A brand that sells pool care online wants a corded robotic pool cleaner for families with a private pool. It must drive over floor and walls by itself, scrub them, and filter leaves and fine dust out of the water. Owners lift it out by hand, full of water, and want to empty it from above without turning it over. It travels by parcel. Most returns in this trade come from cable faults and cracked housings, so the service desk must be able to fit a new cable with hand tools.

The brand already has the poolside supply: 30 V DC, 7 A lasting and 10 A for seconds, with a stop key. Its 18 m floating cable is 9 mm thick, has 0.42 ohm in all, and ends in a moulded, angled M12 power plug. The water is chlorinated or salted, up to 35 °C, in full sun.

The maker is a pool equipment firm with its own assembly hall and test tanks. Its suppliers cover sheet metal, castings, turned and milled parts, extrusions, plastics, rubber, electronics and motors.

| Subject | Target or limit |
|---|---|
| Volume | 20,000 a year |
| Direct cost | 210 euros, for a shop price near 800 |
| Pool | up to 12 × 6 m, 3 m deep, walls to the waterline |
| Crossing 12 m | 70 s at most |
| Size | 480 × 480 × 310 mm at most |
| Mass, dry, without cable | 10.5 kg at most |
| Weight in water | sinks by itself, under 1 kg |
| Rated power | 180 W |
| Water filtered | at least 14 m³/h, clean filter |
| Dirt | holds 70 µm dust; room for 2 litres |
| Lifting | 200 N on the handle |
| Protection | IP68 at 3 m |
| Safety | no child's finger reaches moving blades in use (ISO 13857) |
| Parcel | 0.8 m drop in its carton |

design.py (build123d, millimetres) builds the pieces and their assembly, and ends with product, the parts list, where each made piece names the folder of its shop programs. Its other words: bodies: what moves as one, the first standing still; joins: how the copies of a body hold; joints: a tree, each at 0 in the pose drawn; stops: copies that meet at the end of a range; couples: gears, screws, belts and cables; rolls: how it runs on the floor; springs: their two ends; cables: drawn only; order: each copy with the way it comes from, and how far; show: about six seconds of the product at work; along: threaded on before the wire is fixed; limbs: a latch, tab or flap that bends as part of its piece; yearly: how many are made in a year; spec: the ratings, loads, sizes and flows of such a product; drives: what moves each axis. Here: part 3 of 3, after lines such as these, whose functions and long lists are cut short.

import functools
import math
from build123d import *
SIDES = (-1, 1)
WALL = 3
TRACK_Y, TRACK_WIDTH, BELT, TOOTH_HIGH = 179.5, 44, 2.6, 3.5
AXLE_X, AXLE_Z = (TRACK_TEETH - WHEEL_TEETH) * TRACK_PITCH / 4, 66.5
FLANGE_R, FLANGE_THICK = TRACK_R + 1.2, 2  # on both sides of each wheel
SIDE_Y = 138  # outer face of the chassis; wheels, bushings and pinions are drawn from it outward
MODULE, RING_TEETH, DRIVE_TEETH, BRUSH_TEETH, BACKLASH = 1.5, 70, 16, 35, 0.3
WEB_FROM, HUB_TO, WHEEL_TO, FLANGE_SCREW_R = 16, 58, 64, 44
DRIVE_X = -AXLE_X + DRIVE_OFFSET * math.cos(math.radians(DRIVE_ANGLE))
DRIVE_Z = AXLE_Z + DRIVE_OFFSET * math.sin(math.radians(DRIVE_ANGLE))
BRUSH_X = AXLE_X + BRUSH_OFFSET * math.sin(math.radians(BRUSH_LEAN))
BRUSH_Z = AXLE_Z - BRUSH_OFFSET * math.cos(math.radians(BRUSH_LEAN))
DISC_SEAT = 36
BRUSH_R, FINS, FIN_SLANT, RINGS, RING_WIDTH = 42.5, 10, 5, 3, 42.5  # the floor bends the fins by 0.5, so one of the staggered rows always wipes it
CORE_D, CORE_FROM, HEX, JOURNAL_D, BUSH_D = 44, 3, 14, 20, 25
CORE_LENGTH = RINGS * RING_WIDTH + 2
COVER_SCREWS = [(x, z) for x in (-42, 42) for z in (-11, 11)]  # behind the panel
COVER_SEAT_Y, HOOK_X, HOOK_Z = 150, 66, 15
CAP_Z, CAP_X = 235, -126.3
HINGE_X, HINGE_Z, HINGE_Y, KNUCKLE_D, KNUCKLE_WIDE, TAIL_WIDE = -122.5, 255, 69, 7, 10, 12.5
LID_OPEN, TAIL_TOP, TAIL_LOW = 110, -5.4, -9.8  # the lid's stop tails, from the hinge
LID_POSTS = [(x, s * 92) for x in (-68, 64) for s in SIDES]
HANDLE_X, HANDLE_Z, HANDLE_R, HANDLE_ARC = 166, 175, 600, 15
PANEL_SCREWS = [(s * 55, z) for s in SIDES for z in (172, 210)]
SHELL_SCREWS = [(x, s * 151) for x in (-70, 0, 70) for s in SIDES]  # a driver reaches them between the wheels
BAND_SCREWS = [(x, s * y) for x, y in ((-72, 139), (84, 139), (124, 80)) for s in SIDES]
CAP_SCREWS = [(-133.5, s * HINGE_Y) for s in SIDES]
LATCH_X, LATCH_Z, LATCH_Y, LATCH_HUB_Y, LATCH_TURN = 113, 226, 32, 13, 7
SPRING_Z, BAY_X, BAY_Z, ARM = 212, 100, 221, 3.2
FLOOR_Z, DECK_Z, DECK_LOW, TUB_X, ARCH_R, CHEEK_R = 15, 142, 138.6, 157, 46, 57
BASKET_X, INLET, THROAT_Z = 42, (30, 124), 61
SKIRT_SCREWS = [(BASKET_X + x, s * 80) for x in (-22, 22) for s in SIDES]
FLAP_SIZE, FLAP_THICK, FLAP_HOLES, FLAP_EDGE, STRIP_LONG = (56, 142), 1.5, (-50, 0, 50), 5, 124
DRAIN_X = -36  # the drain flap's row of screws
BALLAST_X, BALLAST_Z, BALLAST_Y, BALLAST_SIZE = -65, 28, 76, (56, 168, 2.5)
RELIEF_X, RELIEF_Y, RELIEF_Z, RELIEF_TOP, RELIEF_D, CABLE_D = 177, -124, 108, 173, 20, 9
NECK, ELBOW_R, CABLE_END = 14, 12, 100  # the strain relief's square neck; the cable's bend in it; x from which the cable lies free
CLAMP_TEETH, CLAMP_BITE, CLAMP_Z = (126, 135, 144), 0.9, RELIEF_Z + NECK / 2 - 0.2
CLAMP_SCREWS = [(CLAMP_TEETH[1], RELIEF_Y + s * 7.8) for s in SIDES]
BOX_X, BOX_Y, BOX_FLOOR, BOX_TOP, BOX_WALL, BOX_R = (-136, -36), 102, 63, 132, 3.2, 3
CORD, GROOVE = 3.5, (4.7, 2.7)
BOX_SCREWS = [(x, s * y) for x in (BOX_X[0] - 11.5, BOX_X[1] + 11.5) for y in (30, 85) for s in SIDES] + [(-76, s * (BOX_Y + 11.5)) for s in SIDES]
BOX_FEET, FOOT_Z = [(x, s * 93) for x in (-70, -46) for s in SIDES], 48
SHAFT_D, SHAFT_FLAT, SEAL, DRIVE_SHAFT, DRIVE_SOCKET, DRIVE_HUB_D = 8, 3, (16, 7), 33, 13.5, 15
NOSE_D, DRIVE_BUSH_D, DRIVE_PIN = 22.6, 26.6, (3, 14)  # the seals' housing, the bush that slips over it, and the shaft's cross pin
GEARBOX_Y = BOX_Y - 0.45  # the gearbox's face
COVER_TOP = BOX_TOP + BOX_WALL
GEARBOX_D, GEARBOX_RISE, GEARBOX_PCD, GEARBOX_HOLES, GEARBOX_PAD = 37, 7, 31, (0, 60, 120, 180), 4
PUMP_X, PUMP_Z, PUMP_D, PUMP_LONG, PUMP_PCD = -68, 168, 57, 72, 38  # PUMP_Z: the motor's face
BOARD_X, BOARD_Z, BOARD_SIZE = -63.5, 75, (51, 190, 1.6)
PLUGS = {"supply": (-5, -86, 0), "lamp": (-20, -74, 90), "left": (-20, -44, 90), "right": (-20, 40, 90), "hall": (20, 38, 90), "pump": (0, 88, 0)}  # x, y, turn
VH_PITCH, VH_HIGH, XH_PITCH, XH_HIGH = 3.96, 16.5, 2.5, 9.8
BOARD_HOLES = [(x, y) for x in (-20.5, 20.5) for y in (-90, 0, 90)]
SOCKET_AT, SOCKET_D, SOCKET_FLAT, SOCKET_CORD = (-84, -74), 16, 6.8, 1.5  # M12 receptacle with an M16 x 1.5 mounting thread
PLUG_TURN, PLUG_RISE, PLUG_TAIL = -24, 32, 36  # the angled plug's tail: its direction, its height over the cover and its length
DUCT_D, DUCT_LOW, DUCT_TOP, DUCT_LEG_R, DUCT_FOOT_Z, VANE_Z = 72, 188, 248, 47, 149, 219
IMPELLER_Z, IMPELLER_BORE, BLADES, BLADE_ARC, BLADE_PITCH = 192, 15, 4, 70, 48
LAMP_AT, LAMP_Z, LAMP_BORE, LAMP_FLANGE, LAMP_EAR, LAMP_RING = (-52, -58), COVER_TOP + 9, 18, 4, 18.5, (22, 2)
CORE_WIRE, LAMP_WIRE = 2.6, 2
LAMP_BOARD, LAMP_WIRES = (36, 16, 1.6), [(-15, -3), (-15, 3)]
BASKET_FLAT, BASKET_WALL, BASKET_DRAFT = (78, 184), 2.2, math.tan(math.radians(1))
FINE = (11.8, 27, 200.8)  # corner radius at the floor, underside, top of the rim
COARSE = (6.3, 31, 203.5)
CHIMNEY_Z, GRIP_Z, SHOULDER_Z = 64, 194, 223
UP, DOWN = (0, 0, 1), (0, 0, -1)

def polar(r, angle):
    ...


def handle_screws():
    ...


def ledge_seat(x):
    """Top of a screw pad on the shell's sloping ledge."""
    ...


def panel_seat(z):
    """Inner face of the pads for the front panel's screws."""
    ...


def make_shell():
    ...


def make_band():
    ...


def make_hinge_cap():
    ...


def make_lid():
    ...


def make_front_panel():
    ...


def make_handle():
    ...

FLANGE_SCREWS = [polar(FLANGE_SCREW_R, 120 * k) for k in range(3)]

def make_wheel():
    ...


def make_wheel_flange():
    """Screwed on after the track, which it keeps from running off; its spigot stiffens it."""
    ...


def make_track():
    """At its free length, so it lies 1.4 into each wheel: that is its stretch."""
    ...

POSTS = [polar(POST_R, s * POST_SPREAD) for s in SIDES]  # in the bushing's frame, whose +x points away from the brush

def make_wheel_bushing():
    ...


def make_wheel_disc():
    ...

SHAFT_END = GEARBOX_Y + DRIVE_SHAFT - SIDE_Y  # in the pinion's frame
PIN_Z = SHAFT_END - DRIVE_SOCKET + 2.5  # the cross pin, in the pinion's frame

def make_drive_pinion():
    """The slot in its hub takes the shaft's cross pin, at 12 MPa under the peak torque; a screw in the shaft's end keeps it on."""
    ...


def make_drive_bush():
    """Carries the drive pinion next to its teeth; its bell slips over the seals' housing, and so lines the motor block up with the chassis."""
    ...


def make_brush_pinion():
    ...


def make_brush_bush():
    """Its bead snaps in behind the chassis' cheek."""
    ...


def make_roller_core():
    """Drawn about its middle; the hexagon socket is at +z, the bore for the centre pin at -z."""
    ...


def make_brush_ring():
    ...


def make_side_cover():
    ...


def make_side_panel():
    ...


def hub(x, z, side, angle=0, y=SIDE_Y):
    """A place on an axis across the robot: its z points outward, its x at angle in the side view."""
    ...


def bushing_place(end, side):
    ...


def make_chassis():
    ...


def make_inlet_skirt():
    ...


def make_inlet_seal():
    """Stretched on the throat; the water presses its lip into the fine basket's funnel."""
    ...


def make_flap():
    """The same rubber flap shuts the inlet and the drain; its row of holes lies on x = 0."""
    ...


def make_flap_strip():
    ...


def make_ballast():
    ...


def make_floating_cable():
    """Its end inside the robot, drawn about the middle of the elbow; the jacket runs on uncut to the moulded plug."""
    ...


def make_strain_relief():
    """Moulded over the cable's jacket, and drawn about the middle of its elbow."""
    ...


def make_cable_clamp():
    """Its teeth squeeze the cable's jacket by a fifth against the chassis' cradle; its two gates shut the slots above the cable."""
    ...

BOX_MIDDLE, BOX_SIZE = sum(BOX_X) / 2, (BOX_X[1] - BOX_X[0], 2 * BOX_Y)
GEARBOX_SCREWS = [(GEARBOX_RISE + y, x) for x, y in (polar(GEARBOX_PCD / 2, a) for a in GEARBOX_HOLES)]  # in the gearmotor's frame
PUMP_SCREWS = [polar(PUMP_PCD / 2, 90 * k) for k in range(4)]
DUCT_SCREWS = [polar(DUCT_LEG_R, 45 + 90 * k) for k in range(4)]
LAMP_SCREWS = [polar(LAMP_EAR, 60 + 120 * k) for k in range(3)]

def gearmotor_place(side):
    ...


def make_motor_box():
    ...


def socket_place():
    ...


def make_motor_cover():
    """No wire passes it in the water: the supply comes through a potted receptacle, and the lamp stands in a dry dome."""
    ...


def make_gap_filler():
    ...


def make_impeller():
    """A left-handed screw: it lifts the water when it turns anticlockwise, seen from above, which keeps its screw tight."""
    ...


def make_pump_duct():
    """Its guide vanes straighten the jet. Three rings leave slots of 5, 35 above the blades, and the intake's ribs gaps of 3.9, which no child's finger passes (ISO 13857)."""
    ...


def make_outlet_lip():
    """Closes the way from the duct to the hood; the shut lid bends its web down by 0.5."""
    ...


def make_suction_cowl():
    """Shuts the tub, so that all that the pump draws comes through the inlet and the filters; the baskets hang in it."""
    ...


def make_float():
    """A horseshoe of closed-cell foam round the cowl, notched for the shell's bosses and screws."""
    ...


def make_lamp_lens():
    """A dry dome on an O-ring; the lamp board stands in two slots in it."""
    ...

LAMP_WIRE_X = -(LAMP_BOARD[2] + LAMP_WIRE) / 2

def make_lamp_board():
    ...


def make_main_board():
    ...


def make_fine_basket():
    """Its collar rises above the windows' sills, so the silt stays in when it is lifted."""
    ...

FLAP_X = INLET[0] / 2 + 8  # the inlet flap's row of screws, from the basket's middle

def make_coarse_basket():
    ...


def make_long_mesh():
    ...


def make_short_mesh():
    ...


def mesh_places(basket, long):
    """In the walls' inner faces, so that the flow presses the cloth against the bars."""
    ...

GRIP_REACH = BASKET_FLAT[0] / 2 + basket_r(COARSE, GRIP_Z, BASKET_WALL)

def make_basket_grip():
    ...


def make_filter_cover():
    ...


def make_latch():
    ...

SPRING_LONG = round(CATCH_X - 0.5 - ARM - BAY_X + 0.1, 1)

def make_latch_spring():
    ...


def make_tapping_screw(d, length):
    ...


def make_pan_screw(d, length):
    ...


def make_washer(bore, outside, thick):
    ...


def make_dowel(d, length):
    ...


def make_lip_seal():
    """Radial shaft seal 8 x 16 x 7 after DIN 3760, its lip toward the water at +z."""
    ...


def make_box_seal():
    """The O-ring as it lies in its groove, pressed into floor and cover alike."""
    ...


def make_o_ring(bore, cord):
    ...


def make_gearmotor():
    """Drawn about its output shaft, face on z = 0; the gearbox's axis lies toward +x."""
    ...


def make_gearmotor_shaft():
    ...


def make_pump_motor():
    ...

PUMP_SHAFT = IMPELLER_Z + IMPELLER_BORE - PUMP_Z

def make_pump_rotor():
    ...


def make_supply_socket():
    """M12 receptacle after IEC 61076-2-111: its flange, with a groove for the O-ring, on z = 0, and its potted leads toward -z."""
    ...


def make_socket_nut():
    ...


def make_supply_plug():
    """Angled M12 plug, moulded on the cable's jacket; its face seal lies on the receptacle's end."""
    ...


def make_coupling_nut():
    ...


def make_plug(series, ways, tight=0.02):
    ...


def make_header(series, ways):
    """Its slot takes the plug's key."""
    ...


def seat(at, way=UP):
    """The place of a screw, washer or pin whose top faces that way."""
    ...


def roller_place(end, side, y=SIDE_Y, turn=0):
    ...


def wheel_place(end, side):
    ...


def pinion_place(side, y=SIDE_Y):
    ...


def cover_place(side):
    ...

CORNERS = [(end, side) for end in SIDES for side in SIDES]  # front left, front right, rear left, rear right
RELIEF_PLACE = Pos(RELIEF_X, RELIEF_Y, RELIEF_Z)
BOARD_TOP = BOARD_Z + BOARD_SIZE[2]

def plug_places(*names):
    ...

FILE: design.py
if __name__ == "__main__":
    wheel, track, bushing, disc = make_wheel(), make_track(), make_wheel_bushing(), make_wheel_disc()
    flange, drive_bush = make_wheel_flange(), make_drive_bush()
    drive_pinion, brush_pinion, bush, core, ring = make_drive_pinion(), make_brush_pinion(), make_brush_bush(), make_roller_core(), make_brush_ring()
    side_cover, side_panel, flap, strip, ballast = make_side_cover(), make_side_panel(), make_flap(), make_flap_strip(), make_ballast()
    gearmotor, gearmotor_shaft, lip_seal, long_mesh, short_mesh = make_gearmotor(), make_gearmotor_shaft(), make_lip_seal(), make_long_mesh(), make_short_mesh()
    screw, long_screw = make_tapping_screw(4.2, 13), make_tapping_screw(4.2, 16)
    small_screw, long_small_screw = make_tapping_screw(2.9, 9.5), make_tapping_screw(2.9, 13)
    power_plug, drive_plug = make_plug("VH", 3), make_plug("XH", 6)
    power_header, drive_header = make_header("VH", 3), make_header("XH", 6)
    socket, lamp = socket_place(), Pos(*LAMP_AT, LAMP_Z)
    drain, inlet = Pos(DRAIN_X, 0, FLOOR_Z), Pos(BASKET_X + FLAP_X, 0, CHIMNEY_Z)
    assembly = Compound(children=[
        Location() * make_chassis(),  # Chassis-1
        Location() * make_shell(),  # Shell-1
        Location() * make_band(),  # Band-1
        Location() * make_hinge_cap(),  # Hinge cap-1
        Location() * make_front_panel(),  # Front panel-1
        Location() * make_handle(),  # Handle-1
        Location() * make_lid(),  # Lid-1
        Location() * make_filter_cover(),  # Filter cover-1
        Location() * make_latch(),  # Latch-1
        seat((LATCH_X, -16, LATCH_Z), (0, 1, 0)) * make_dowel(3, 32),  # Latch pin-1
        seat((BAY_X - 0.05, 0, SPRING_Z), (1, 0, 0)) * make_latch_spring(),  # Latch spring-1
        *[seat((HINGE_X, s * (HINGE_Y - 17.5), HINGE_Z), (0, s, 0)) * make_dowel(3, 35) for s in SIDES],  # Hinge pin
        *[seat((x, y, DECK_LOW), DOWN) * long_screw for x, y in SHELL_SCREWS],  # Shell screw
        *[seat((x, y, ledge_seat(x) - 4.8), DOWN) * long_screw for x, y in BAND_SCREWS],  # Band screw
        *[seat((x, y, ledge_seat(x) - 4.8), DOWN) * long_screw for x, y in handle_screws()],  # Handle screw
        *[seat((x, y, CAP_Z - WALL), DOWN) * long_screw for x, y in CAP_SCREWS],  # Cap screw
        *[seat((panel_seat(z), y, z), (1, 0, 0)) * make_tapping_screw(2.2, 6.5) for y, z in PANEL_SCREWS],  # Panel screw
        *[seat((x, y, SHOULDER_Z - 2.4), DOWN) * long_small_screw for x, y in LID_POSTS],  # Lid screw
        *[hub(0, AXLE_Z, -1, 0, -s * TRACK_Y) * track for s in SIDES],  # Track
        *[wheel_place(end, s) * wheel for end, s in CORNERS],  # Wheel
        *[wheel_place(end, s) * flange for end, s in CORNERS],  # Wheel flange
        *[wheel_place(end, s) * Pos(x, y, WHEEL_TO + FLANGE_THICK) * small_screw for end, s in CORNERS for x, y in FLANGE_SCREWS],  # Flange screw
        *[bushing_place(end, s) * bushing for end, s in CORNERS],  # Wheel bushing
        *[bushing_place(end, s) * disc for end, s in CORNERS],  # Wheel disc
        *[bushing_place(end, s) * Pos(x, y, WEB_FROM - 0.2) * screw for end, s in CORNERS for x, y in POSTS],  # Bushing screw
        *[bushing_place(end, s) * Pos(0, 0, DISC_SEAT + 2.5) * long_screw for end, s in CORNERS],  # Disc screw
        *[pinion_place(s) * drive_pinion for s in SIDES],  # Drive pinion
        *[pinion_place(s) * Pos(0, 0, SHAFT_END + 2.5) * make_pan_screw(3, 8) for s in SIDES],  # Pinion screw
        *[pinion_place(s) * seat((-DRIVE_PIN[1] / 2, 0, PIN_Z), (1, 0, 0)) * make_dowel(*DRIVE_PIN) for s in SIDES],  # Drive pin
        *[hub(DRIVE_X, DRIVE_Z, s) * drive_bush for s in SIDES],  # Drive bush
        *[roller_place(end, s) * brush_pinion for end, s in CORNERS],  # Brush pinion
        *[hub(end * BRUSH_X, BRUSH_Z, s) * bush for end, s in CORNERS],  # Brush bush
        *[roller_place(end, s, CORE_FROM + CORE_LENGTH / 2) * core for end, s in CORNERS],  # Roller core
        *[roller_place(end, s, CORE_FROM + 1 + (k + 0.5) * RING_WIDTH, 90 * k) * ring for end, s in CORNERS for k in range(RINGS)],  # Brush ring
        *[seat((end * BRUSH_X, -20, BRUSH_Z), (0, 1, 0)) * make_dowel(8, 40) for end in SIDES],  # Roller pin
        *[cover_place(s) * side_cover for s in SIDES],  # Side cover
        *[cover_place(s) * side_panel for s in SIDES],  # Side panel
        *[seat((x, s * (COVER_SEAT_Y + 2.5), AXLE_Z + z), (0, s, 0)) * screw for s in SIDES for x, z in COVER_SCREWS],  # Cover screw
        Pos(BASKET_X, 0, FLOOR_Z) * make_inlet_skirt(),  # Inlet skirt-1
        *[seat((x, y, FLOOR_Z - 2), DOWN) * screw for x, y in SKIRT_SCREWS],  # Skirt screw
        Pos(BASKET_X, 0, 0) * make_inlet_seal(),  # Inlet seal-1
        drain * Pos(0, 0, -FLAP_THICK) * flap,  # Flap-1
        inlet * flap,  # Flap-2
        drain * Pos(0, 0, -FLAP_THICK - 1) * strip,  # Flap strip-1
        inlet * Pos(0, 0, FLAP_THICK) * strip,  # Flap strip-2
        *[drain * seat((0, y, -FLAP_THICK - 1), DOWN) * small_screw for y in FLAP_HOLES],  # Flap screw
        *[inlet * Pos(0, y, FLAP_THICK + 1) * small_screw for y in FLAP_HOLES],  # Flap screw
        *[Pos(BALLAST_X, 0, BALLAST_Z + k * BALLAST_SIZE[2]) * ballast for k in range(2)],  # Ballast plate
        *[Pos(BALLAST_X, s * BALLAST_Y, BALLAST_Z + 2 * BALLAST_SIZE[2]) * long_screw for s in SIDES],  # Ballast screw
        Location() * make_suction_cowl(),  # Suction cowl-1
        Location() * make_float(),  # Float-1
        Location() * make_outlet_lip(),  # Outlet lip-1
        RELIEF_PLACE * make_strain_relief(),  # Strain relief-1
        RELIEF_PLACE * make_floating_cable(),  # Floating cable-1
        Location() * make_cable_clamp(),  # Cable clamp-1
        *[Pos(x, y, CLAMP_Z + WALL) * long_small_screw for x, y in CLAMP_SCREWS],  # Relief screw
        socket * make_supply_socket(),  # Supply socket-1
        socket * Pos(0, 0, 0.375 * SOCKET_CORD) * make_o_ring(SOCKET_D + 1, SOCKET_CORD),  # Socket seal-1
        socket * Pos(0, 0, -BOX_WALL - 3) * make_socket_nut(),  # Socket nut-1
        socket * make_supply_plug(),  # Supply plug-1
        socket * make_coupling_nut(),  # Coupling nut-1
        Location() * make_motor_box(),  # Motor box-1
        Location() * make_motor_cover(),  # Motor cover-1
        Pos(BOX_MIDDLE, 0, BOX_TOP - GROOVE[1] / 2) * make_box_seal(),  # Box seal-1
        *[Pos(x, y, COVER_TOP) * screw for x, y in BOX_SCREWS],  # Box screw
        *[seat((x, y, FOOT_Z - WALL), DOWN) * screw for x, y in BOX_FEET],  # Foot screw
        *[gearmotor_place(s) * gearmotor for s in SIDES],  # Gearmotor
        *[pinion_place(s, GEARBOX_Y) * gearmotor_shaft for s in SIDES],  # Gearmotor shaft
        *[gearmotor_place(s) * Pos(x, y, GEARBOX_PAD) * make_washer(3.6, 7.5, 1) for s in SIDES for x, y in GEARBOX_SCREWS],  # Gearmotor washer
        *[gearmotor_place(s) * Pos(x, y, GEARBOX_PAD + 1) * make_pan_screw(3, 10) for s in SIDES for x, y in GEARBOX_SCREWS],  # Gearmotor screw
        *[gearmotor_place(s) * Pos(0, 0, GEARBOX_PAD + k * SEAL[1]) * lip_seal for s in SIDES for k in range(2)],  # Lip seal
        *[Pos(PUMP_X, 0, PUMP_Z + BOX_WALL + k * SEAL[1]) * lip_seal for k in range(2)],  # Lip seal
        Pos(PUMP_X, 0, PUMP_Z) * make_pump_motor(),  # Pump motor-1
        Pos(PUMP_X, 0, PUMP_Z) * make_pump_rotor(),  # Pump rotor-1
        *[Pos(PUMP_X + x, y, PUMP_Z + BOX_WALL) * make_washer(4.6, 9, 1) for x, y in PUMP_SCREWS],  # Pump washer
        *[Pos(PUMP_X + x, y, PUMP_Z + BOX_WALL + 1) * make_pan_screw(4, 10) for x, y in PUMP_SCREWS],  # Pump screw
        Pos(PUMP_X, 0, IMPELLER_Z) * make_impeller(),  # Impeller-1
        Pos(PUMP_X, 0, IMPELLER_Z + IMPELLER_BORE + 2.8) * make_pan_screw(4, 10),  # Impeller screw-1
        Pos(PUMP_X, 0, 0) * make_pump_duct(),  # Pump duct-1
        *[Pos(PUMP_X + x, y, DUCT_FOOT_Z + 2.5) * screw for x, y in DUCT_SCREWS],  # Duct screw
        Location() * make_gap_filler(),  # Gap filler-1
        Pos(BOARD_X, 0, BOARD_Z) * make_main_board(),  # Main board-1
        *[Pos(BOARD_X + x, y, BOARD_TOP) * small_screw for x, y in BOARD_HOLES],  # Board screw
        *[place * power_header for place in plug_places("supply", "pump")],  # Power header
        *[place * drive_header for place in plug_places("left", "right")],  # Drive header
        *[place * make_header("XH", 5) for place in plug_places("hall")],  # Hall header
        *[place * make_header("XH", 2) for place in plug_places("lamp")],  # Lamp header
        *[place * power_plug for place in plug_places("supply", "pump")],  # Power plug
        *[place * drive_plug for place in plug_places("left", "right")],  # Drive plug
        *[place * make_plug("XH", 5) for place in plug_places("hall")],  # Hall plug
        *[place * make_plug("XH", 2) for place in plug_places("lamp")],  # Lamp plug
        lamp * make_lamp_lens(),  # Lamp lens-1
        lamp * Location(Plane((-LAMP_BOARD[2] / 2, 0, LAMP_BOARD[0] / 2), x_dir=UP, z_dir=(1, 0, 0))) * make_lamp_board(),  # Lamp board-1
        lamp * Pos(0, 0, -0.375 * LAMP_RING[1]) * make_o_ring(*LAMP_RING),  # Lamp seal-1
        *[lamp * Pos(x, y, LAMP_FLANGE) * long_small_screw for x, y in LAMP_SCREWS],  # Lamp screw
        Pos(BASKET_X, 0, 0) * make_fine_basket(),  # Fine basket-1
        *[Pos(BASKET_X, 0, 0) * place * long_mesh for place in mesh_places(FINE, True)],  # Long fine filter mesh
        *[Pos(BASKET_X, 0, 0) * place * short_mesh for place in mesh_places(FINE, False)],  # Short fine filter mesh
        Pos(BASKET_X, 0, 0) * make_coarse_basket(),  # Coarse basket-1
        *[Pos(BASKET_X, 0, 0) * place * long_mesh for place in mesh_places(COARSE, True)],  # Long coarse filter mesh
        *[Pos(BASKET_X, 0, 0) * place * short_mesh for place in mesh_places(COARSE, False)],  # Short coarse filter mesh
        Pos(BASKET_X, 0, 0) * make_basket_grip(),  # Basket grip-1
        *[seat((BASKET_X + s * (GRIP_REACH + BASKET_WALL), 0, GRIP_Z), (s, 0, 0)) * small_screw for s in SIDES],  # Grip screw
    ])


# ---------------------------------------------------------------- the product

def copies(name, last, first=1):
    return [f"{name}-{k}" for k in range(first, last + 1)]


def made(name, material, finish, folder=None, **more):
    return {name: {"folder": folder or name.lower().replace(" ", "_"), "material": material, "finish": finish, **more}}


def stainless(standard, *names):
    return {name: {"bought": standard, "material": "stainless steel 316", "finish": "stainless steel"} for name in names}


def put(names, way=UP, travel=30):
    return {"put": [names] if isinstance(names, str) else names, "from": list(way), "travel": travel}


def tapped(d, pitch, x, y, z, depth):
    return {"male": False, "d": d, "pitch": pitch, "from": [x, y, z], "to": [x, y, z - depth]}


GEARMOTOR = "geared DC motor 24 V 15 W, 37 mm, 30:1, 150 rpm 0.8 N m, Hall encoder, 8 mm stainless shaft with a cross hole"
PUMP_MOTOR = "brushless motor 57 mm, 24 V 90 W, 2800 rpm 0.3 N m, Hall sensors, thermal cut-out, two 608 ball bearings, 8 mm stainless shaft"
HAND = {-1: "left", 1: "right"}
ROLLERS = [f"{HAND[s]} {'front' if end < 0 else 'rear'} brush" for end, s in CORNERS]
WHEELS = [f"{HAND[s]} {'wheel' if end < 0 else 'idler'}" for end, s in CORNERS]
FORWARD = [0, -1, 0]  # the axis about which a wheel rolls the robot forward
SUPPLY = "M12 power connector, T-coded, 63 V 12 A, IP68, stainless"
CABLE_PLUG = f"{SUPPLY}: angled plug with coupling nut, moulded on the floating cable"

pieces = {
    **made("Chassis", "PP-GF30", "black plastic"),

    **made("Shell", "ASA", "white plastic"),
    **made("Band", "ASA", "black plastic"),
    **made("Hinge cap", "ASA", "#3a3a3c plastic"),
    **made("Front panel", "ASA", "black plastic"),
    **made("Handle", "ASA", "white plastic"),
    **made("Lid", "PC", "clear"),
    **made("Filter cover", "ASA", "white plastic"),
    **made("Latch", "acetal (POM)", "#3a3a3c plastic"),
    **made("Latch spring", "stainless steel 304", "stainless steel"),
    **made("Track", "TPU", "#48484a rubber"),
    **made("Wheel", "PP", "black plastic"),
    **made("Wheel flange", "PP", "#3a3a3c plastic"),
    **made("Wheel bushing", "acetal (POM)", "white plastic"),
    **made("Wheel disc", "acetal (POM)", "grey plastic"),
    **made("Drive pinion", "acetal (POM)", "white plastic"),
    **made("Drive bush", "HDPE", "black plastic"),
    **made("Brush pinion", "acetal (POM)", "white plastic"),
    **made("Brush bush", "HDPE", "black plastic"),
    **made("Roller core", "PP-GF30", "black plastic"),
    **made("Brush ring", "TPE", "#c9c9cb rubber"),
    **made("Side cover", "ASA", "#dadadc plastic"),
    **made("Side panel", "ASA", "#d2d2d5 plastic"),
    **made("Inlet skirt", "rubber EPDM", "black rubber"),
    **made("Inlet seal", "rubber EPDM", "black rubber"),
    **made("Flap", "rubber EPDM", "black rubber"),
    **made("Flap strip", "stainless steel 316", "stainless steel"),
    **made("Ballast plate", "stainless steel 316", "stainless steel"),
    **made("Suction cowl", "PC", "clear"),
    **made("Outlet lip", "rubber EPDM", "black rubber"),
    **made("Float", "foam", "#8c8c8e foam"),  # closed-cell EPP, 60 g a litre
    **made("Strain relief", "TPE", "#2c2c2e rubber"),
    **made("Cable clamp", "PP-GF30", "black plastic"),
    **made("Motor box", "PBT-GF30", "#4a4a4c plastic"),
    **made("Motor cover", "PBT-GF30", "#4a4a4c plastic"),
    **made("Impeller", "PBT-GF30", "grey plastic"),
    **made("Pump duct", "PP-GF30", "black plastic"),
    **made("Main board", "FR4", "green"),
    **made("Lamp board", "FR4", "white"),
    **made("Lamp lens", "PC", "clear"),
    **made("Fine basket", "ASA", "#bfc1c4 plastic"),
    **made("Coarse basket", "ASA", "white plastic"),
    **made("Basket grip", "ASA", "#3a3a3c plastic"),
    **made("Long fine filter mesh", "fabric", "white fabric", "long_mesh"),  # polyester, 60 micron
    **made("Short fine filter mesh", "fabric", "white fabric", "short_mesh"),
    **made("Long coarse filter mesh", "fabric", "grey fabric", "long_mesh"),  # polyester, 150 micron
    **made("Short coarse filter mesh", "fabric", "grey fabric", "short_mesh"),
    "Gearmotor": {"bought": GEARMOTOR, "finish": "zinc steel", "grams": 380, "threads": [tapped(3, 0.5, x, y, 0, 6) for x, y in GEARBOX_SCREWS]},
    "Gearmotor shaft": {"bought": GEARMOTOR, "material": "stainless steel 316", "finish": "stainless steel", "grams": 19, "threads": [tapped(3, 0.5, 0, 0, DRIVE_SHAFT, 8)]},
    "Pump motor": {"bought": PUMP_MOTOR, "finish": "aluminium", "grams": 690, "threads": [tapped(4, 0.7, x, y, 0, 8) for x, y in PUMP_SCREWS]},
    "Pump rotor": {"bought": PUMP_MOTOR, "material": "stainless steel 316", "finish": "stainless steel", "grams": 210, "threads": [tapped(4, 0.7, 0, 0, PUMP_SHAFT, 10)]},
    "Lip seal": {"bought": "radial shaft seal 8 x 16 x 7, NBR, stainless spring", "material": "rubber NBR", "finish": "black rubber", "grams": 2},
    "Box seal": {"bought": "O-ring EPDM, 196 bore, 3.5 cord", "material": "rubber EPDM", "finish": "black rubber", "grams": 7},
    "Lamp seal": {"bought": "ORING 22x2", "material": "rubber EPDM", "finish": "black rubber"},
    "Socket seal": {"bought": "ORING 17x1.5", "material": "rubber EPDM", "finish": "black rubber"},
    "Gap filler": {"bought": "self-bonding silicone thermal gap filler, 2 W/mK", "material": "silicone", "finish": "grey rubber", "grams": 24},
    "Floating cable": {"bought": "power cord from the 30 V power supply: floating cable 3 x 1.5 mm2, foamed TPE jacket 9 mm, with swivel", "material": "TPE", "finish": "#9a9c9e rubber", "grams": 8},
    "Supply socket": {"bought": f"{SUPPLY}: DC power socket with potted leads", "finish": "stainless steel", "grams": 24,
                      "threads": [{"male": True, "d": d, "pitch": pitch, "from": [0, 0, a], "to": [0, 0, b]} for d, pitch, a, b in ((SOCKET_D, 1.5, 0, -10), (12, 1, 4, 15))]},
    "Socket nut": {"bought": "lock nut M16 x 1.5", "material": "stainless steel 316", "finish": "stainless steel", "grams": 3, "threads": [tapped(SOCKET_D, 1.5, 0, 0, 3, 3)]},
    "Supply plug": {"bought": CABLE_PLUG, "finish": "black plastic", "grams": 12},
    "Coupling nut": {"bought": CABLE_PLUG, "material": "stainless steel 316", "finish": "stainless steel", "grams": 9, "threads": [tapped(12, 1, 0, 0, 17, 11)]},
    **{f"{name} {part}": {"bought": f"JST {size} {part}, {amps} A", "finish": "white plastic", "grams": grams} for part in ("header", "plug")
       for name, size, amps, grams in (("Power", "VH 3-way", 10, 1), ("Drive", "XH 6-way", 3, 0.5), ("Hall", "XH 5-way", 3, 0.5), ("Lamp", "XH 2-way", 3, 0.25))},
    **stainless("bonded sealing washer M3, 3.6 x 7.5 x 1, NBR bead", "Gearmotor washer"),
    **stainless("bonded sealing washer M4, 4.6 x 9 x 1, NBR bead", "Pump washer"),
    **stainless("grooved pin ISO 8742, 3 x 35", "Hinge pin"),
    **stainless("grooved pin ISO 8742, 3 x 32", "Latch pin"),
    **stainless("grooved pin ISO 8742, 3 x 14", "Drive pin"),
    # The metric screws have a locking patch
    **stainless("ISO7045 M3x8", "Pinion screw"),
    **stainless("ISO7045 M3x10", "Gearmotor screw"),
    **stainless("ISO7045 M4x10", "Pump screw", "Impeller screw"),
    **stainless("ISO2338 8x40", "Roller pin"),
    **stainless("TAPPING 4.2x16", "Shell screw", "Band screw", "Handle screw", "Cap screw", "Disc screw", "Ballast screw"),
    **stainless("TAPPING 4.2x13", "Bushing screw", "Cover screw", "Skirt screw", "Box screw", "Foot screw", "Duct screw"),
    **stainless("TAPPING 2.9x13", "Lid screw", "Relief screw", "Lamp screw"),
    **stainless("TAPPING 2.9x9.5", "Flap screw", "Flange screw", "Board screw", "Grip screw"),
    **stainless("TAPPING 2.2x6.5", "Panel screw"),
}

PLUG_COPIES = copies("Power plug", 2) + copies("Drive plug", 2) + ["Hall plug-1", "Lamp plug-1"]
HEADER_COPIES = [plug.replace("plug", "header") for plug in PLUG_COPIES]
MESHES = {grade: copies(f"Long {grade} filter mesh", 2) + copies(f"Short {grade} filter mesh", 2) for grade in ("fine", "coarse")}
rings_of = lambda k: copies("Brush ring", RINGS * k, RINGS * (k - 1) + 1)
flange_screws = lambda k: copies("Flange screw", 3 * k, 3 * k - 2)

bodies = {
    "frame": ["Chassis-1"],
    **{name: [f"Wheel-{k}", f"Wheel flange-{k}", *flange_screws(k)] for k, name in enumerate(WHEELS, 1)},
    **{f"{HAND[s]} pinion": [f"Drive pinion-{k}", f"Gearmotor shaft-{k}", f"Drive pin-{k}", f"Pinion screw-{k}"] for k, s in enumerate(SIDES, 1)},
    **{name: [f"Roller core-{k}", f"Brush pinion-{k}", *rings_of(k)] for k, name in enumerate(ROLLERS, 1)},
    "impeller": ["Pump rotor-1", "Impeller-1", "Impeller screw-1"],
    "lid": ["Lid-1", "Filter cover-1", "Latch spring-1", *copies("Lid screw", 4)],
    "latch": ["Latch-1", "Latch pin-1"],
    "coarse basket": ["Coarse basket-1", "Basket grip-1", "Flap-2", "Flap strip-2", *copies("Flap screw", 6, 4), *copies("Grip screw", 2), *MESHES["coarse"]],
    "fine basket": ["Fine basket-1", *MESHES["fine"]],
}

joins = [
    *[[f"Hinge pin-{k}", "Hinge cap-1", "press"] for k in (1, 2)],
    ["Latch pin-1", "Latch-1", "press"],
    *[[f"Drive pin-{k}", f"Gearmotor shaft-{k}", "press"] for k in (1, 2)],
    *[[f"Drive bush-{k}", "Chassis-1", "snap"] for k in (1, 2)],
    ["Outlet lip-1", "Pump duct-1", "press"],
    ["Inlet seal-1", "Chassis-1", "press"],
    ["Strain relief-1", "Floating cable-1", "overmould"],
    *[[f"Side panel-{k}", f"Side cover-{k}", "snap"] for k in (1, 2)],
    *[[f"Brush bush-{k}", "Chassis-1", "snap"] for k in range(1, 5)],
    *[[ring, f"Roller core-{k}", "press"] for k in range(1, 5) for ring in rings_of(k)],
    *[[f"Lip seal-{k}", "Motor box-1" if k < 5 else "Motor cover-1", "press"] for k in range(1, 7)],
    *[[header, "Main board-1", "solder"] for header in HEADER_COPIES],
    *[[plug, header, "press"] for plug, header in zip(PLUG_COPIES, HEADER_COPIES)],
    *[["Gap filler-1", wall, "glue"] for wall in ("Motor cover-1", "Pump motor-1")],  # it is poured in, and bonds as it sets
    *[[f"{grade.capitalize()} basket-1", cloth, "overmould"] for grade in MESHES for cloth in MESHES[grade]],
]

hinge = lambda name, at, axis, on="frame", **more: {"name": name, "type": "hinge", "on": on, "moves": name, "at": list(at), "axis": list(axis), **more}
joints = [
    *[hinge(name, (end * AXLE_X, s * TRACK_Y, AXLE_Z), FORWARD) for name, (end, s) in zip(WHEELS, CORNERS)],
    *[hinge(f"{HAND[s]} pinion", (DRIVE_X, s * SIDE_Y, DRIVE_Z), FORWARD) for s in SIDES],
    *[hinge(name, (end * BRUSH_X, s * SIDE_Y, BRUSH_Z), FORWARD) for name, (end, s) in zip(ROLLERS, CORNERS)],
    hinge("impeller", (PUMP_X, 0, PUMP_Z), UP),
    hinge("lid", (HINGE_X, 0, HINGE_Z), (0, -1, 0), range=[0, LID_OPEN], after={"latch": LATCH_TURN}, holds_by=["Latch-1", "Band-1"]),
    hinge("latch", (LATCH_X, 0, LATCH_Z), (0, 1, 0), "lid", range=[0, LATCH_TURN]),
    # A hand lifts the baskets out; in use their weight and the shut lid's filter cover keep them down
    {"name": "coarse basket", "type": "slide", "on": "frame", "moves": "coarse basket", "at": [BASKET_X, 0, THROAT_Z], "axis": list(UP), "range": [0, 180], "comes_out": True, "holds_by": "hand",
     "after": {"latch": LATCH_TURN, "lid": LID_OPEN}},
    {"name": "fine basket", "type": "slide", "on": "frame", "moves": "fine basket", "at": [BASKET_X, 0, THROAT_Z], "axis": list(UP), "range": [0, 180], "comes_out": True, "holds_by": "hand",
     "after": {"latch": LATCH_TURN, "lid": LID_OPEN, "coarse basket": 180}},
]

couples = [
    *[{"follows": f"{HAND[s]} pinion", "drive": f"{HAND[s]} wheel", "ratio": RING_TEETH / DRIVE_TEETH, "between": [f"Drive pinion-{k}", f"Wheel-{k}"]} for k, s in enumerate(SIDES, 1)],
    *[{"follows": f"{HAND[s]} idler", "drive": f"{HAND[s]} wheel", "ratio": 1, "between": [f"Wheel-{k + 2}", f"Wheel-{k}"], "belt": f"Track-{k}"} for k, s in enumerate(SIDES, 1)],
    *[{"follows": roller, "drive": wheel_name, "ratio": RING_TEETH / BRUSH_TEETH, "between": [f"Brush pinion-{k}", f"Wheel-{k}"]} for k, (roller, wheel_name) in enumerate(zip(ROLLERS, WHEELS), 1)],
]


def gearmotor_steps(k, s):
    out = (0, s, 0)
    return [put(f"Lip seal-{2 * k - 1}", out, 20), put(f"Lip seal-{2 * k}", out, 20),
            {"put": [f"Gearmotor-{k}", f"Gearmotor shaft-{k}"], "path": [[0, -s * (DRIVE_SHAFT + 1), 0], [0, 0, 60]]},
            put(copies("Gearmotor washer", 4 * k, 4 * k - 3), out), put(copies("Gearmotor screw", 4 * k, 4 * k - 3), out),
            put(f"Drive pin-{k}", Plane(pinion_place(s)).x_dir, 15)]


def roller_group(end):
    first, steps = (1 if end < 0 else 3), []
    for k, s in zip((first, first + 1), SIDES):
        steps += [{"group": f"half roller {k}", "steps": [{"put": [f"Roller core-{k}"]}, *[put(ring, (0, s, 0), 135) for ring in rings_of(k)]]}]
    return steps + [{"group": f"roller {first}", "steps": [{"put": [f"@half roller {first}"]}, put(f"Roller pin-{(first + 1) // 2}", (0, 1, 0)), put(f"@half roller {first + 1}", (0, 1, 0))]},
                    put(f"@roller {first}", DOWN, 90)]


def side_steps(k, s):
    out, both = (0, s, 0), lambda name: [f"{name}-{k}", f"{name}-{k + 2}"]
    return [put(both("Brush bush"), out), put(both("Brush pinion"), out, 60), put(f"Drive pinion-{k}", out), put(f"Pinion screw-{k}", out), put(both("Wheel bushing"), out),
            put(copies("Bushing screw", 2 * k, 2 * k - 1) + copies("Bushing screw", 2 * k + 4, 2 * k + 3), out, 60), put(both("Wheel"), out, 70), put(f"Track-{k}", out, 60),
            put(both("Wheel flange"), out), put(flange_screws(k) + flange_screws(k + 2), out),
            put(both("Wheel disc"), out), put(both("Disc screw"), out, 45), put(f"Side cover-{k}", out, 65), put(copies("Cover screw", 4 * k, 4 * k - 3), out, 75), put(f"Side panel-{k}", out)]


def moulded_over(piece, inserts):
    """The inserts stand in the mould first."""
    return [{"put": inserts}, put(piece)]


order = [
    {"put": ["Chassis-1"]},
    put("Ballast plate-1", UP, 130), put("Ballast plate-2", UP, 130), put(copies("Ballast screw", 2), UP, 130),
    put(["Flap-1", "Inlet skirt-1"], DOWN), put("Flap strip-1", DOWN), put(copies("Flap screw", 3) + copies("Skirt screw", 4), DOWN),
    put("Inlet seal-1", UP, 130),
    {"group": "board", "steps": [{"put": ["Main board-1"]}, put(HEADER_COPIES)]},
    {"group": "lamp", "steps": [{"put": ["Lamp lens-1"]}, put("Lamp board-1", DOWN, 40)]},
    {"group": "motor cover", "steps": [
        {"put": ["Motor cover-1"]}, put("Lip seal-5"), put("Lip seal-6"), put(["Pump motor-1", "Pump rotor-1"], DOWN, 90), put(copies("Pump washer", 4)), put(copies("Pump screw", 4)),
        {"put": ["Gap filler-1"], "in_place": "poured"}, {"group": "socket", "steps": [{"put": ["Supply socket-1"]}, put("Socket seal-1", DOWN, 15)]}, put("@socket"), put("Socket nut-1", DOWN),
        put("Lamp seal-1"), put("@lamp"), put(copies("Lamp screw", 3))]},
    {"group": "motor block", "steps": [
        {"put": ["Motor box-1"]}, *gearmotor_steps(1, -1), *gearmotor_steps(2, 1), put("@board", UP, 70), put(copies("Board screw", 6), UP, 70),
        put("Box seal-1"), put(PLUG_COPIES, UP, 60),  # the leads' loops let the cover stand 120 above the box meanwhile
        put("@motor cover", UP, 120), put(copies("Box screw", 10)), put("Impeller-1"), put("Impeller screw-1"), put("Pump duct-1", UP, 70), put(copies("Duct screw", 4), UP, 60)]},
    put("@motor block", UP, 110), put("Drive bush-1", (0, -1, 0)), put("Drive bush-2", (0, 1, 0)), put(copies("Foot screw", 4), DOWN, 50),
    {"group": "cable", "steps": moulded_over("Strain relief-1", ["Floating cable-1"])},
    put("@cable", UP, 50), put("Cable clamp-1", UP, 40), put(copies("Relief screw", 2), UP, 40), put(["Supply plug-1", "Coupling nut-1"], UP, 15),
    put("Suction cowl-1", UP, 120), put("Outlet lip-1"), put("Float-1", UP, 120),
    *roller_group(-1), *roller_group(1), *side_steps(1, -1), *side_steps(2, 1),
    {"group": "fine basket", "steps": moulded_over("Fine basket-1", MESHES["fine"])},
    put("@fine basket", UP, 190),
    {"group": "coarse basket", "steps": [
        *moulded_over("Coarse basket-1", MESHES["coarse"]), put("Flap-2", UP, 160), put("Flap strip-2", UP, 160), put(copies("Flap screw", 6, 4), UP, 160),
        put("Basket grip-1"), put("Grip screw-1", (-1, 0, 0)), put("Grip screw-2", (1, 0, 0))]},
    put("@coarse basket", UP, 190),
    {"group": "filter cover", "steps": [
        {"put": ["Filter cover-1"]}, put("Latch spring-1", (1, 0, 0)), {"put": ["Latch-1"], "path": [[5, 0, 0], [0, 0, 75]]}, put("Latch pin-1", (0, 1, 0), 40)]},
    {"group": "top", "steps": [
        {"put": ["Shell-1"]}, put("Front panel-1", (-1, 0, 0)), put(copies("Panel screw", 4), (1, 0, 0)), put("Band-1", UP, 90), put(copies("Band screw", 6), DOWN),
        put("Handle-1"), put(copies("Handle screw", 4), DOWN), put("Hinge cap-1"), put(copies("Cap screw", 2), DOWN),
        {**put("Lid-1", UP, 90), "turn": {"at": [HINGE_X, 0, HINGE_Z], "axis": [0, -1, 0], "angle": 62}}, put("Hinge pin-1", (0, -1, 0), 40), put("Hinge pin-2", (0, 1, 0), 40),
        {"put": ["@filter cover"], "path": [[0, 0, -5], [-25, 0, 0], [0, 0, -135]]}, put(copies("Lid screw", 4), DOWN)]},
    put("@top", UP, 150), put(copies("Shell screw", 6), DOWN, 18),
]

# Electrics. The control box on the pool's edge, with its stop key, is left out: its cable ends at the strain relief.
# 30 V, 7 A lasting and 10 A for seconds: control box > floating cable (plus, minus, data; 0.42 ohm) > M12 plug and receptacle > J1 > 10 A fuse > all drivers; the stop key cuts this rail.
#   All drives at their ratings take 162 W (5.9 A), with both tracks at their limit 188 W (7 A), and with the pump at its peak too 243 W (9.3 A).
# 12 V 0.5 A: TPS5430, for gate drivers, Hall sensors and lamp. 3.3 V 0.1 A: AMS1117, for controller, gyroscope, encoders and the thermistor that watches the box's air.
# Each gearmotor, limited to 1.5 A and 24 V by PWM: DRV8871, with its encoder on the controller's timer, through a six-core lead to J3 or J4.
# Pump motor, 24 V by PWM, limited to 7 A by a comparator on the timer's break input: three IR2104 half bridges through a three-core lead to J6; its Hall sensors through a five-core lead to J5.
# Lamp, 60 mA: BSS138, through two wires to J2. There are no brakes or fans.


def cable(d, finish, *points):
    return {"d": d, "finish": finish, "through": [["frame", [round(v, 1) for v in at], [round(v, 2) for v in way]] for at, way in points]}


def on_plug(name, high, dx=0, dy=0):
    return (BOARD_X + PLUGS[name][0] + dx, PLUGS[name][1] + dy, BOARD_TOP + high), DOWN


def service_loop(centre, r, angles, z):
    """Spare lead, coiled about an upright between two angles and two heights."""
    turn = math.radians(angles[1] - angles[0])
    steps, points = round(abs(turn) / 1.2), []
    for k in range(steps + 1):
        x, y = polar(r, angles[0] + (angles[1] - angles[0]) * k / steps)
        points.append(((centre[0] + x, centre[1] + y, z[0] + (z[1] - z[0]) * k / steps), Vector(-y * turn, x * turn, z[1] - z[0]).normalized()))
    return points


def supply_core(k, colour):
    """From the receptacle's potted back to the board."""
    x, y = SOCKET_AT[0] + 2.8 * (1 - k), SOCKET_AT[1]
    return cable(CORE_WIRE, colour, ((x, y, COVER_TOP - 10), DOWN), *service_loop((-65, -56), 19 + 2.8 * k, (180, 0), (112, 110)),
                 ((-46 + 2.8 * k, -80, 110), (0, -1, 0)), ((-58, -90 - 2.8 * k, 108), (-1, 0, -0.3)), on_plug("supply", VH_HIGH, (1 - k) * VH_PITCH))


def lamp_wire(k, colour):
    x, y = LAMP_AT[0] + LAMP_WIRE_X, LAMP_AT[1] - LAMP_WIRES[k][1]
    return cable(LAMP_WIRE, colour, ((x, y, LAMP_Z + LAMP_BOARD[0] / 2 + LAMP_WIRES[k][0]), DOWN), ((x, y, BOX_TOP - 2), DOWN),
                 *service_loop((-65, -57), 12, (-90, -600), (118 - 2.2 * k, 98 - 2.2 * k)), on_plug("lamp", XH_HIGH, 0, (k - 0.5) * XH_PITCH))


PLUG_END = Plane(socket_place()).from_local_coords((PLUG_TAIL, 0, PLUG_RISE))
HALL_EXIT = polar(PUMP_D / 2, 57)

cables = [
    cable(CABLE_D, "#9a9c9e rubber", ((CABLE_END, RELIEF_Y, RELIEF_Z), (-1, 0, 0)), ((25, RELIEF_Y, RELIEF_Z), (-1, 0, 0)), ((-19, -106, 140), (-0.35, 0.3, 0.9)),
          (PLUG_END, (*polar(-1, PLUG_TURN), 0))),
    *[supply_core(k, colour) for k, colour in enumerate(("red plastic", "black plastic", "white plastic"))],
    *[lamp_wire(k, colour) for k, colour in enumerate(("red plastic", "black plastic"))],
    *[cable(3.5, "grey plastic", ((DRIVE_X + 15, s * (GEARBOX_Y - 80.5), DRIVE_Z + GEARBOX_RISE), (1, 0.3 * s, 0)), ((-88, s * 32, 105), (0.5, s, -0.5)), on_plug(HAND[s], XH_HIGH)) for s in SIDES],
    cable(5, "black plastic", ((PUMP_X, PUMP_D / 2, PUMP_Z - PUMP_LONG + 8), (0, 1, 0)), *service_loop((-67, 60), 19, (0, 480), (102, 122)), on_plug("pump", VH_HIGH)),
    cable(3, "grey plastic", ((PUMP_X + HALL_EXIT[0], HALL_EXIT[1], PUMP_Z - PUMP_LONG + 8), (*HALL_EXIT, 0)), ((-41, 55, 122), (0, 1, 0)), ((-41, 84, 122), (0, 1, 0)),
          ((-41, 96, 110), DOWN), ((-41, 84, 98), (0, -1, 0)), ((-41, 50, 98), (0, -1, 0)), on_plug("hall", XH_HIGH)),
]


def flap_limb(name, copy, x, z, axis, most):
    root = -FLAP_EDGE - 0.5
    return {"name": name, "of": copy, "box": [[-FLAP_SIZE[0], -FLAP_SIZE[1], -1], [root, FLAP_SIZE[1], FLAP_THICK + 1]], "at": [x + root, 0, z + FLAP_THICK / 2], "axis": axis, "range": [0, most]}


product = {
    "name": "Robotic pool cleaner",
    "yearly": 20000,
    "pieces": pieces,
    "bodies": bodies,
    "joins": joins,
    "joints": joints,
    "couples": couples,
    "stops": [
        {"joint": "lid", "at": 0, "between": ["Lid-1", "Band-1"]},
        {"joint": "lid", "at": LID_OPEN, "between": ["Lid-1", "Hinge cap-1"]},  # bears 34 N at the lid's edge, where 20 N tip the robot
        {"joint": "latch", "at": 0, "between": ["Latch-1", "Filter cover-1"]},
        {"joint": "latch", "at": LATCH_TURN, "between": ["Latch-1", "Filter cover-1"]},
        {"joint": "coarse basket", "at": 0, "between": ["Coarse basket-1", "Suction cowl-1"]},
        {"joint": "fine basket", "at": 0, "between": ["Fine basket-1", "Suction cowl-1"]},
    ],
    "springs": [{"copy": "Latch spring-1", "from": ["lid", [BAY_X, 0, SPRING_Z]], "to": ["latch", [BAY_X + SPRING_LONG, 0, SPRING_Z]]}],
    "rolls": {"along": [-1, 0, 0], "wheels": [[name, f"Wheel-{k}"] for k, name in enumerate(WHEELS, 1)], "driven_by": "left wheel"},
    "drives": [
        # 0.8 N m at 150 rpm through the ring's 4.375:1
        *[{"joint": f"{HAND[s]} wheel", "by": [f"Gearmotor-{k}", f"Gearmotor shaft-{k}"], "rated": 3, "peak": 5, "speed": 205} for k, s in enumerate(SIDES, 1)],
        {"joint": "impeller", "by": ["Pump motor-1", "Pump rotor-1"], "rated": 0.3, "peak": 0.6, "speed": 16800},
    ],
    "limbs": [flap_limb("drain flap", "Flap-1", DRAIN_X, FLOOR_Z - FLAP_THICK, [0, -1, 0], 14), flap_limb("inlet flap", "Flap-2", BASKET_X + FLAP_X, CHIMNEY_Z, [0, 1, 0], 60)],
    "cables": cables,
    "order": order,
    "show": [
        {"light": True, "move": {"impeller": 720, "inlet flap": 60}, "seconds": 0.4},
        {"move": {"left wheel": 300, "right wheel": 300, "impeller": 2880}, "seconds": 1.8, "steady": True},
        {"move": {"left wheel": 150, "right wheel": 150, "impeller": 3960}, "seconds": 0.9, "steady": True},
        {"move": {"inlet flap": 0}, "seconds": 0.3},
        {"move": {"latch": LATCH_TURN}, "seconds": 0.4},
        {"move": {"lid": LID_OPEN}, "seconds": 1.2},
        {"move": {"coarse basket": 180}, "seconds": 1},
    ],
    # Flooded it weighs 0.7 kg, with its buoyancy 10 above its centre of mass; jet and suction press it on a wall with about 20 N
    "spec": {"size": [410, 420, 278], "grams": 9300, "volts": 30, "watts": 180, "ip": 68,
             "flows": [{"of": "water", "bar": 0.1, "in": [BASKET_X, 0, FLOOR_Z + 5], "out": [BASKET_X, 0, 150], "open": {"inlet flap": 60}, "bore": 25},
                       {"of": "water", "bar": 0.1, "in": [-22, 0, 175], "out": [-77, 0, 262], "bore": 8}],
             # Lifted by its handle, full of water, it hangs nose down
             "loads": [{"on": "Handle-1", "newtons": 200, "way": [1, 0, 0], "at": [HANDLE_X - 12, 0, HANDLE_Z - 7]}]},
}
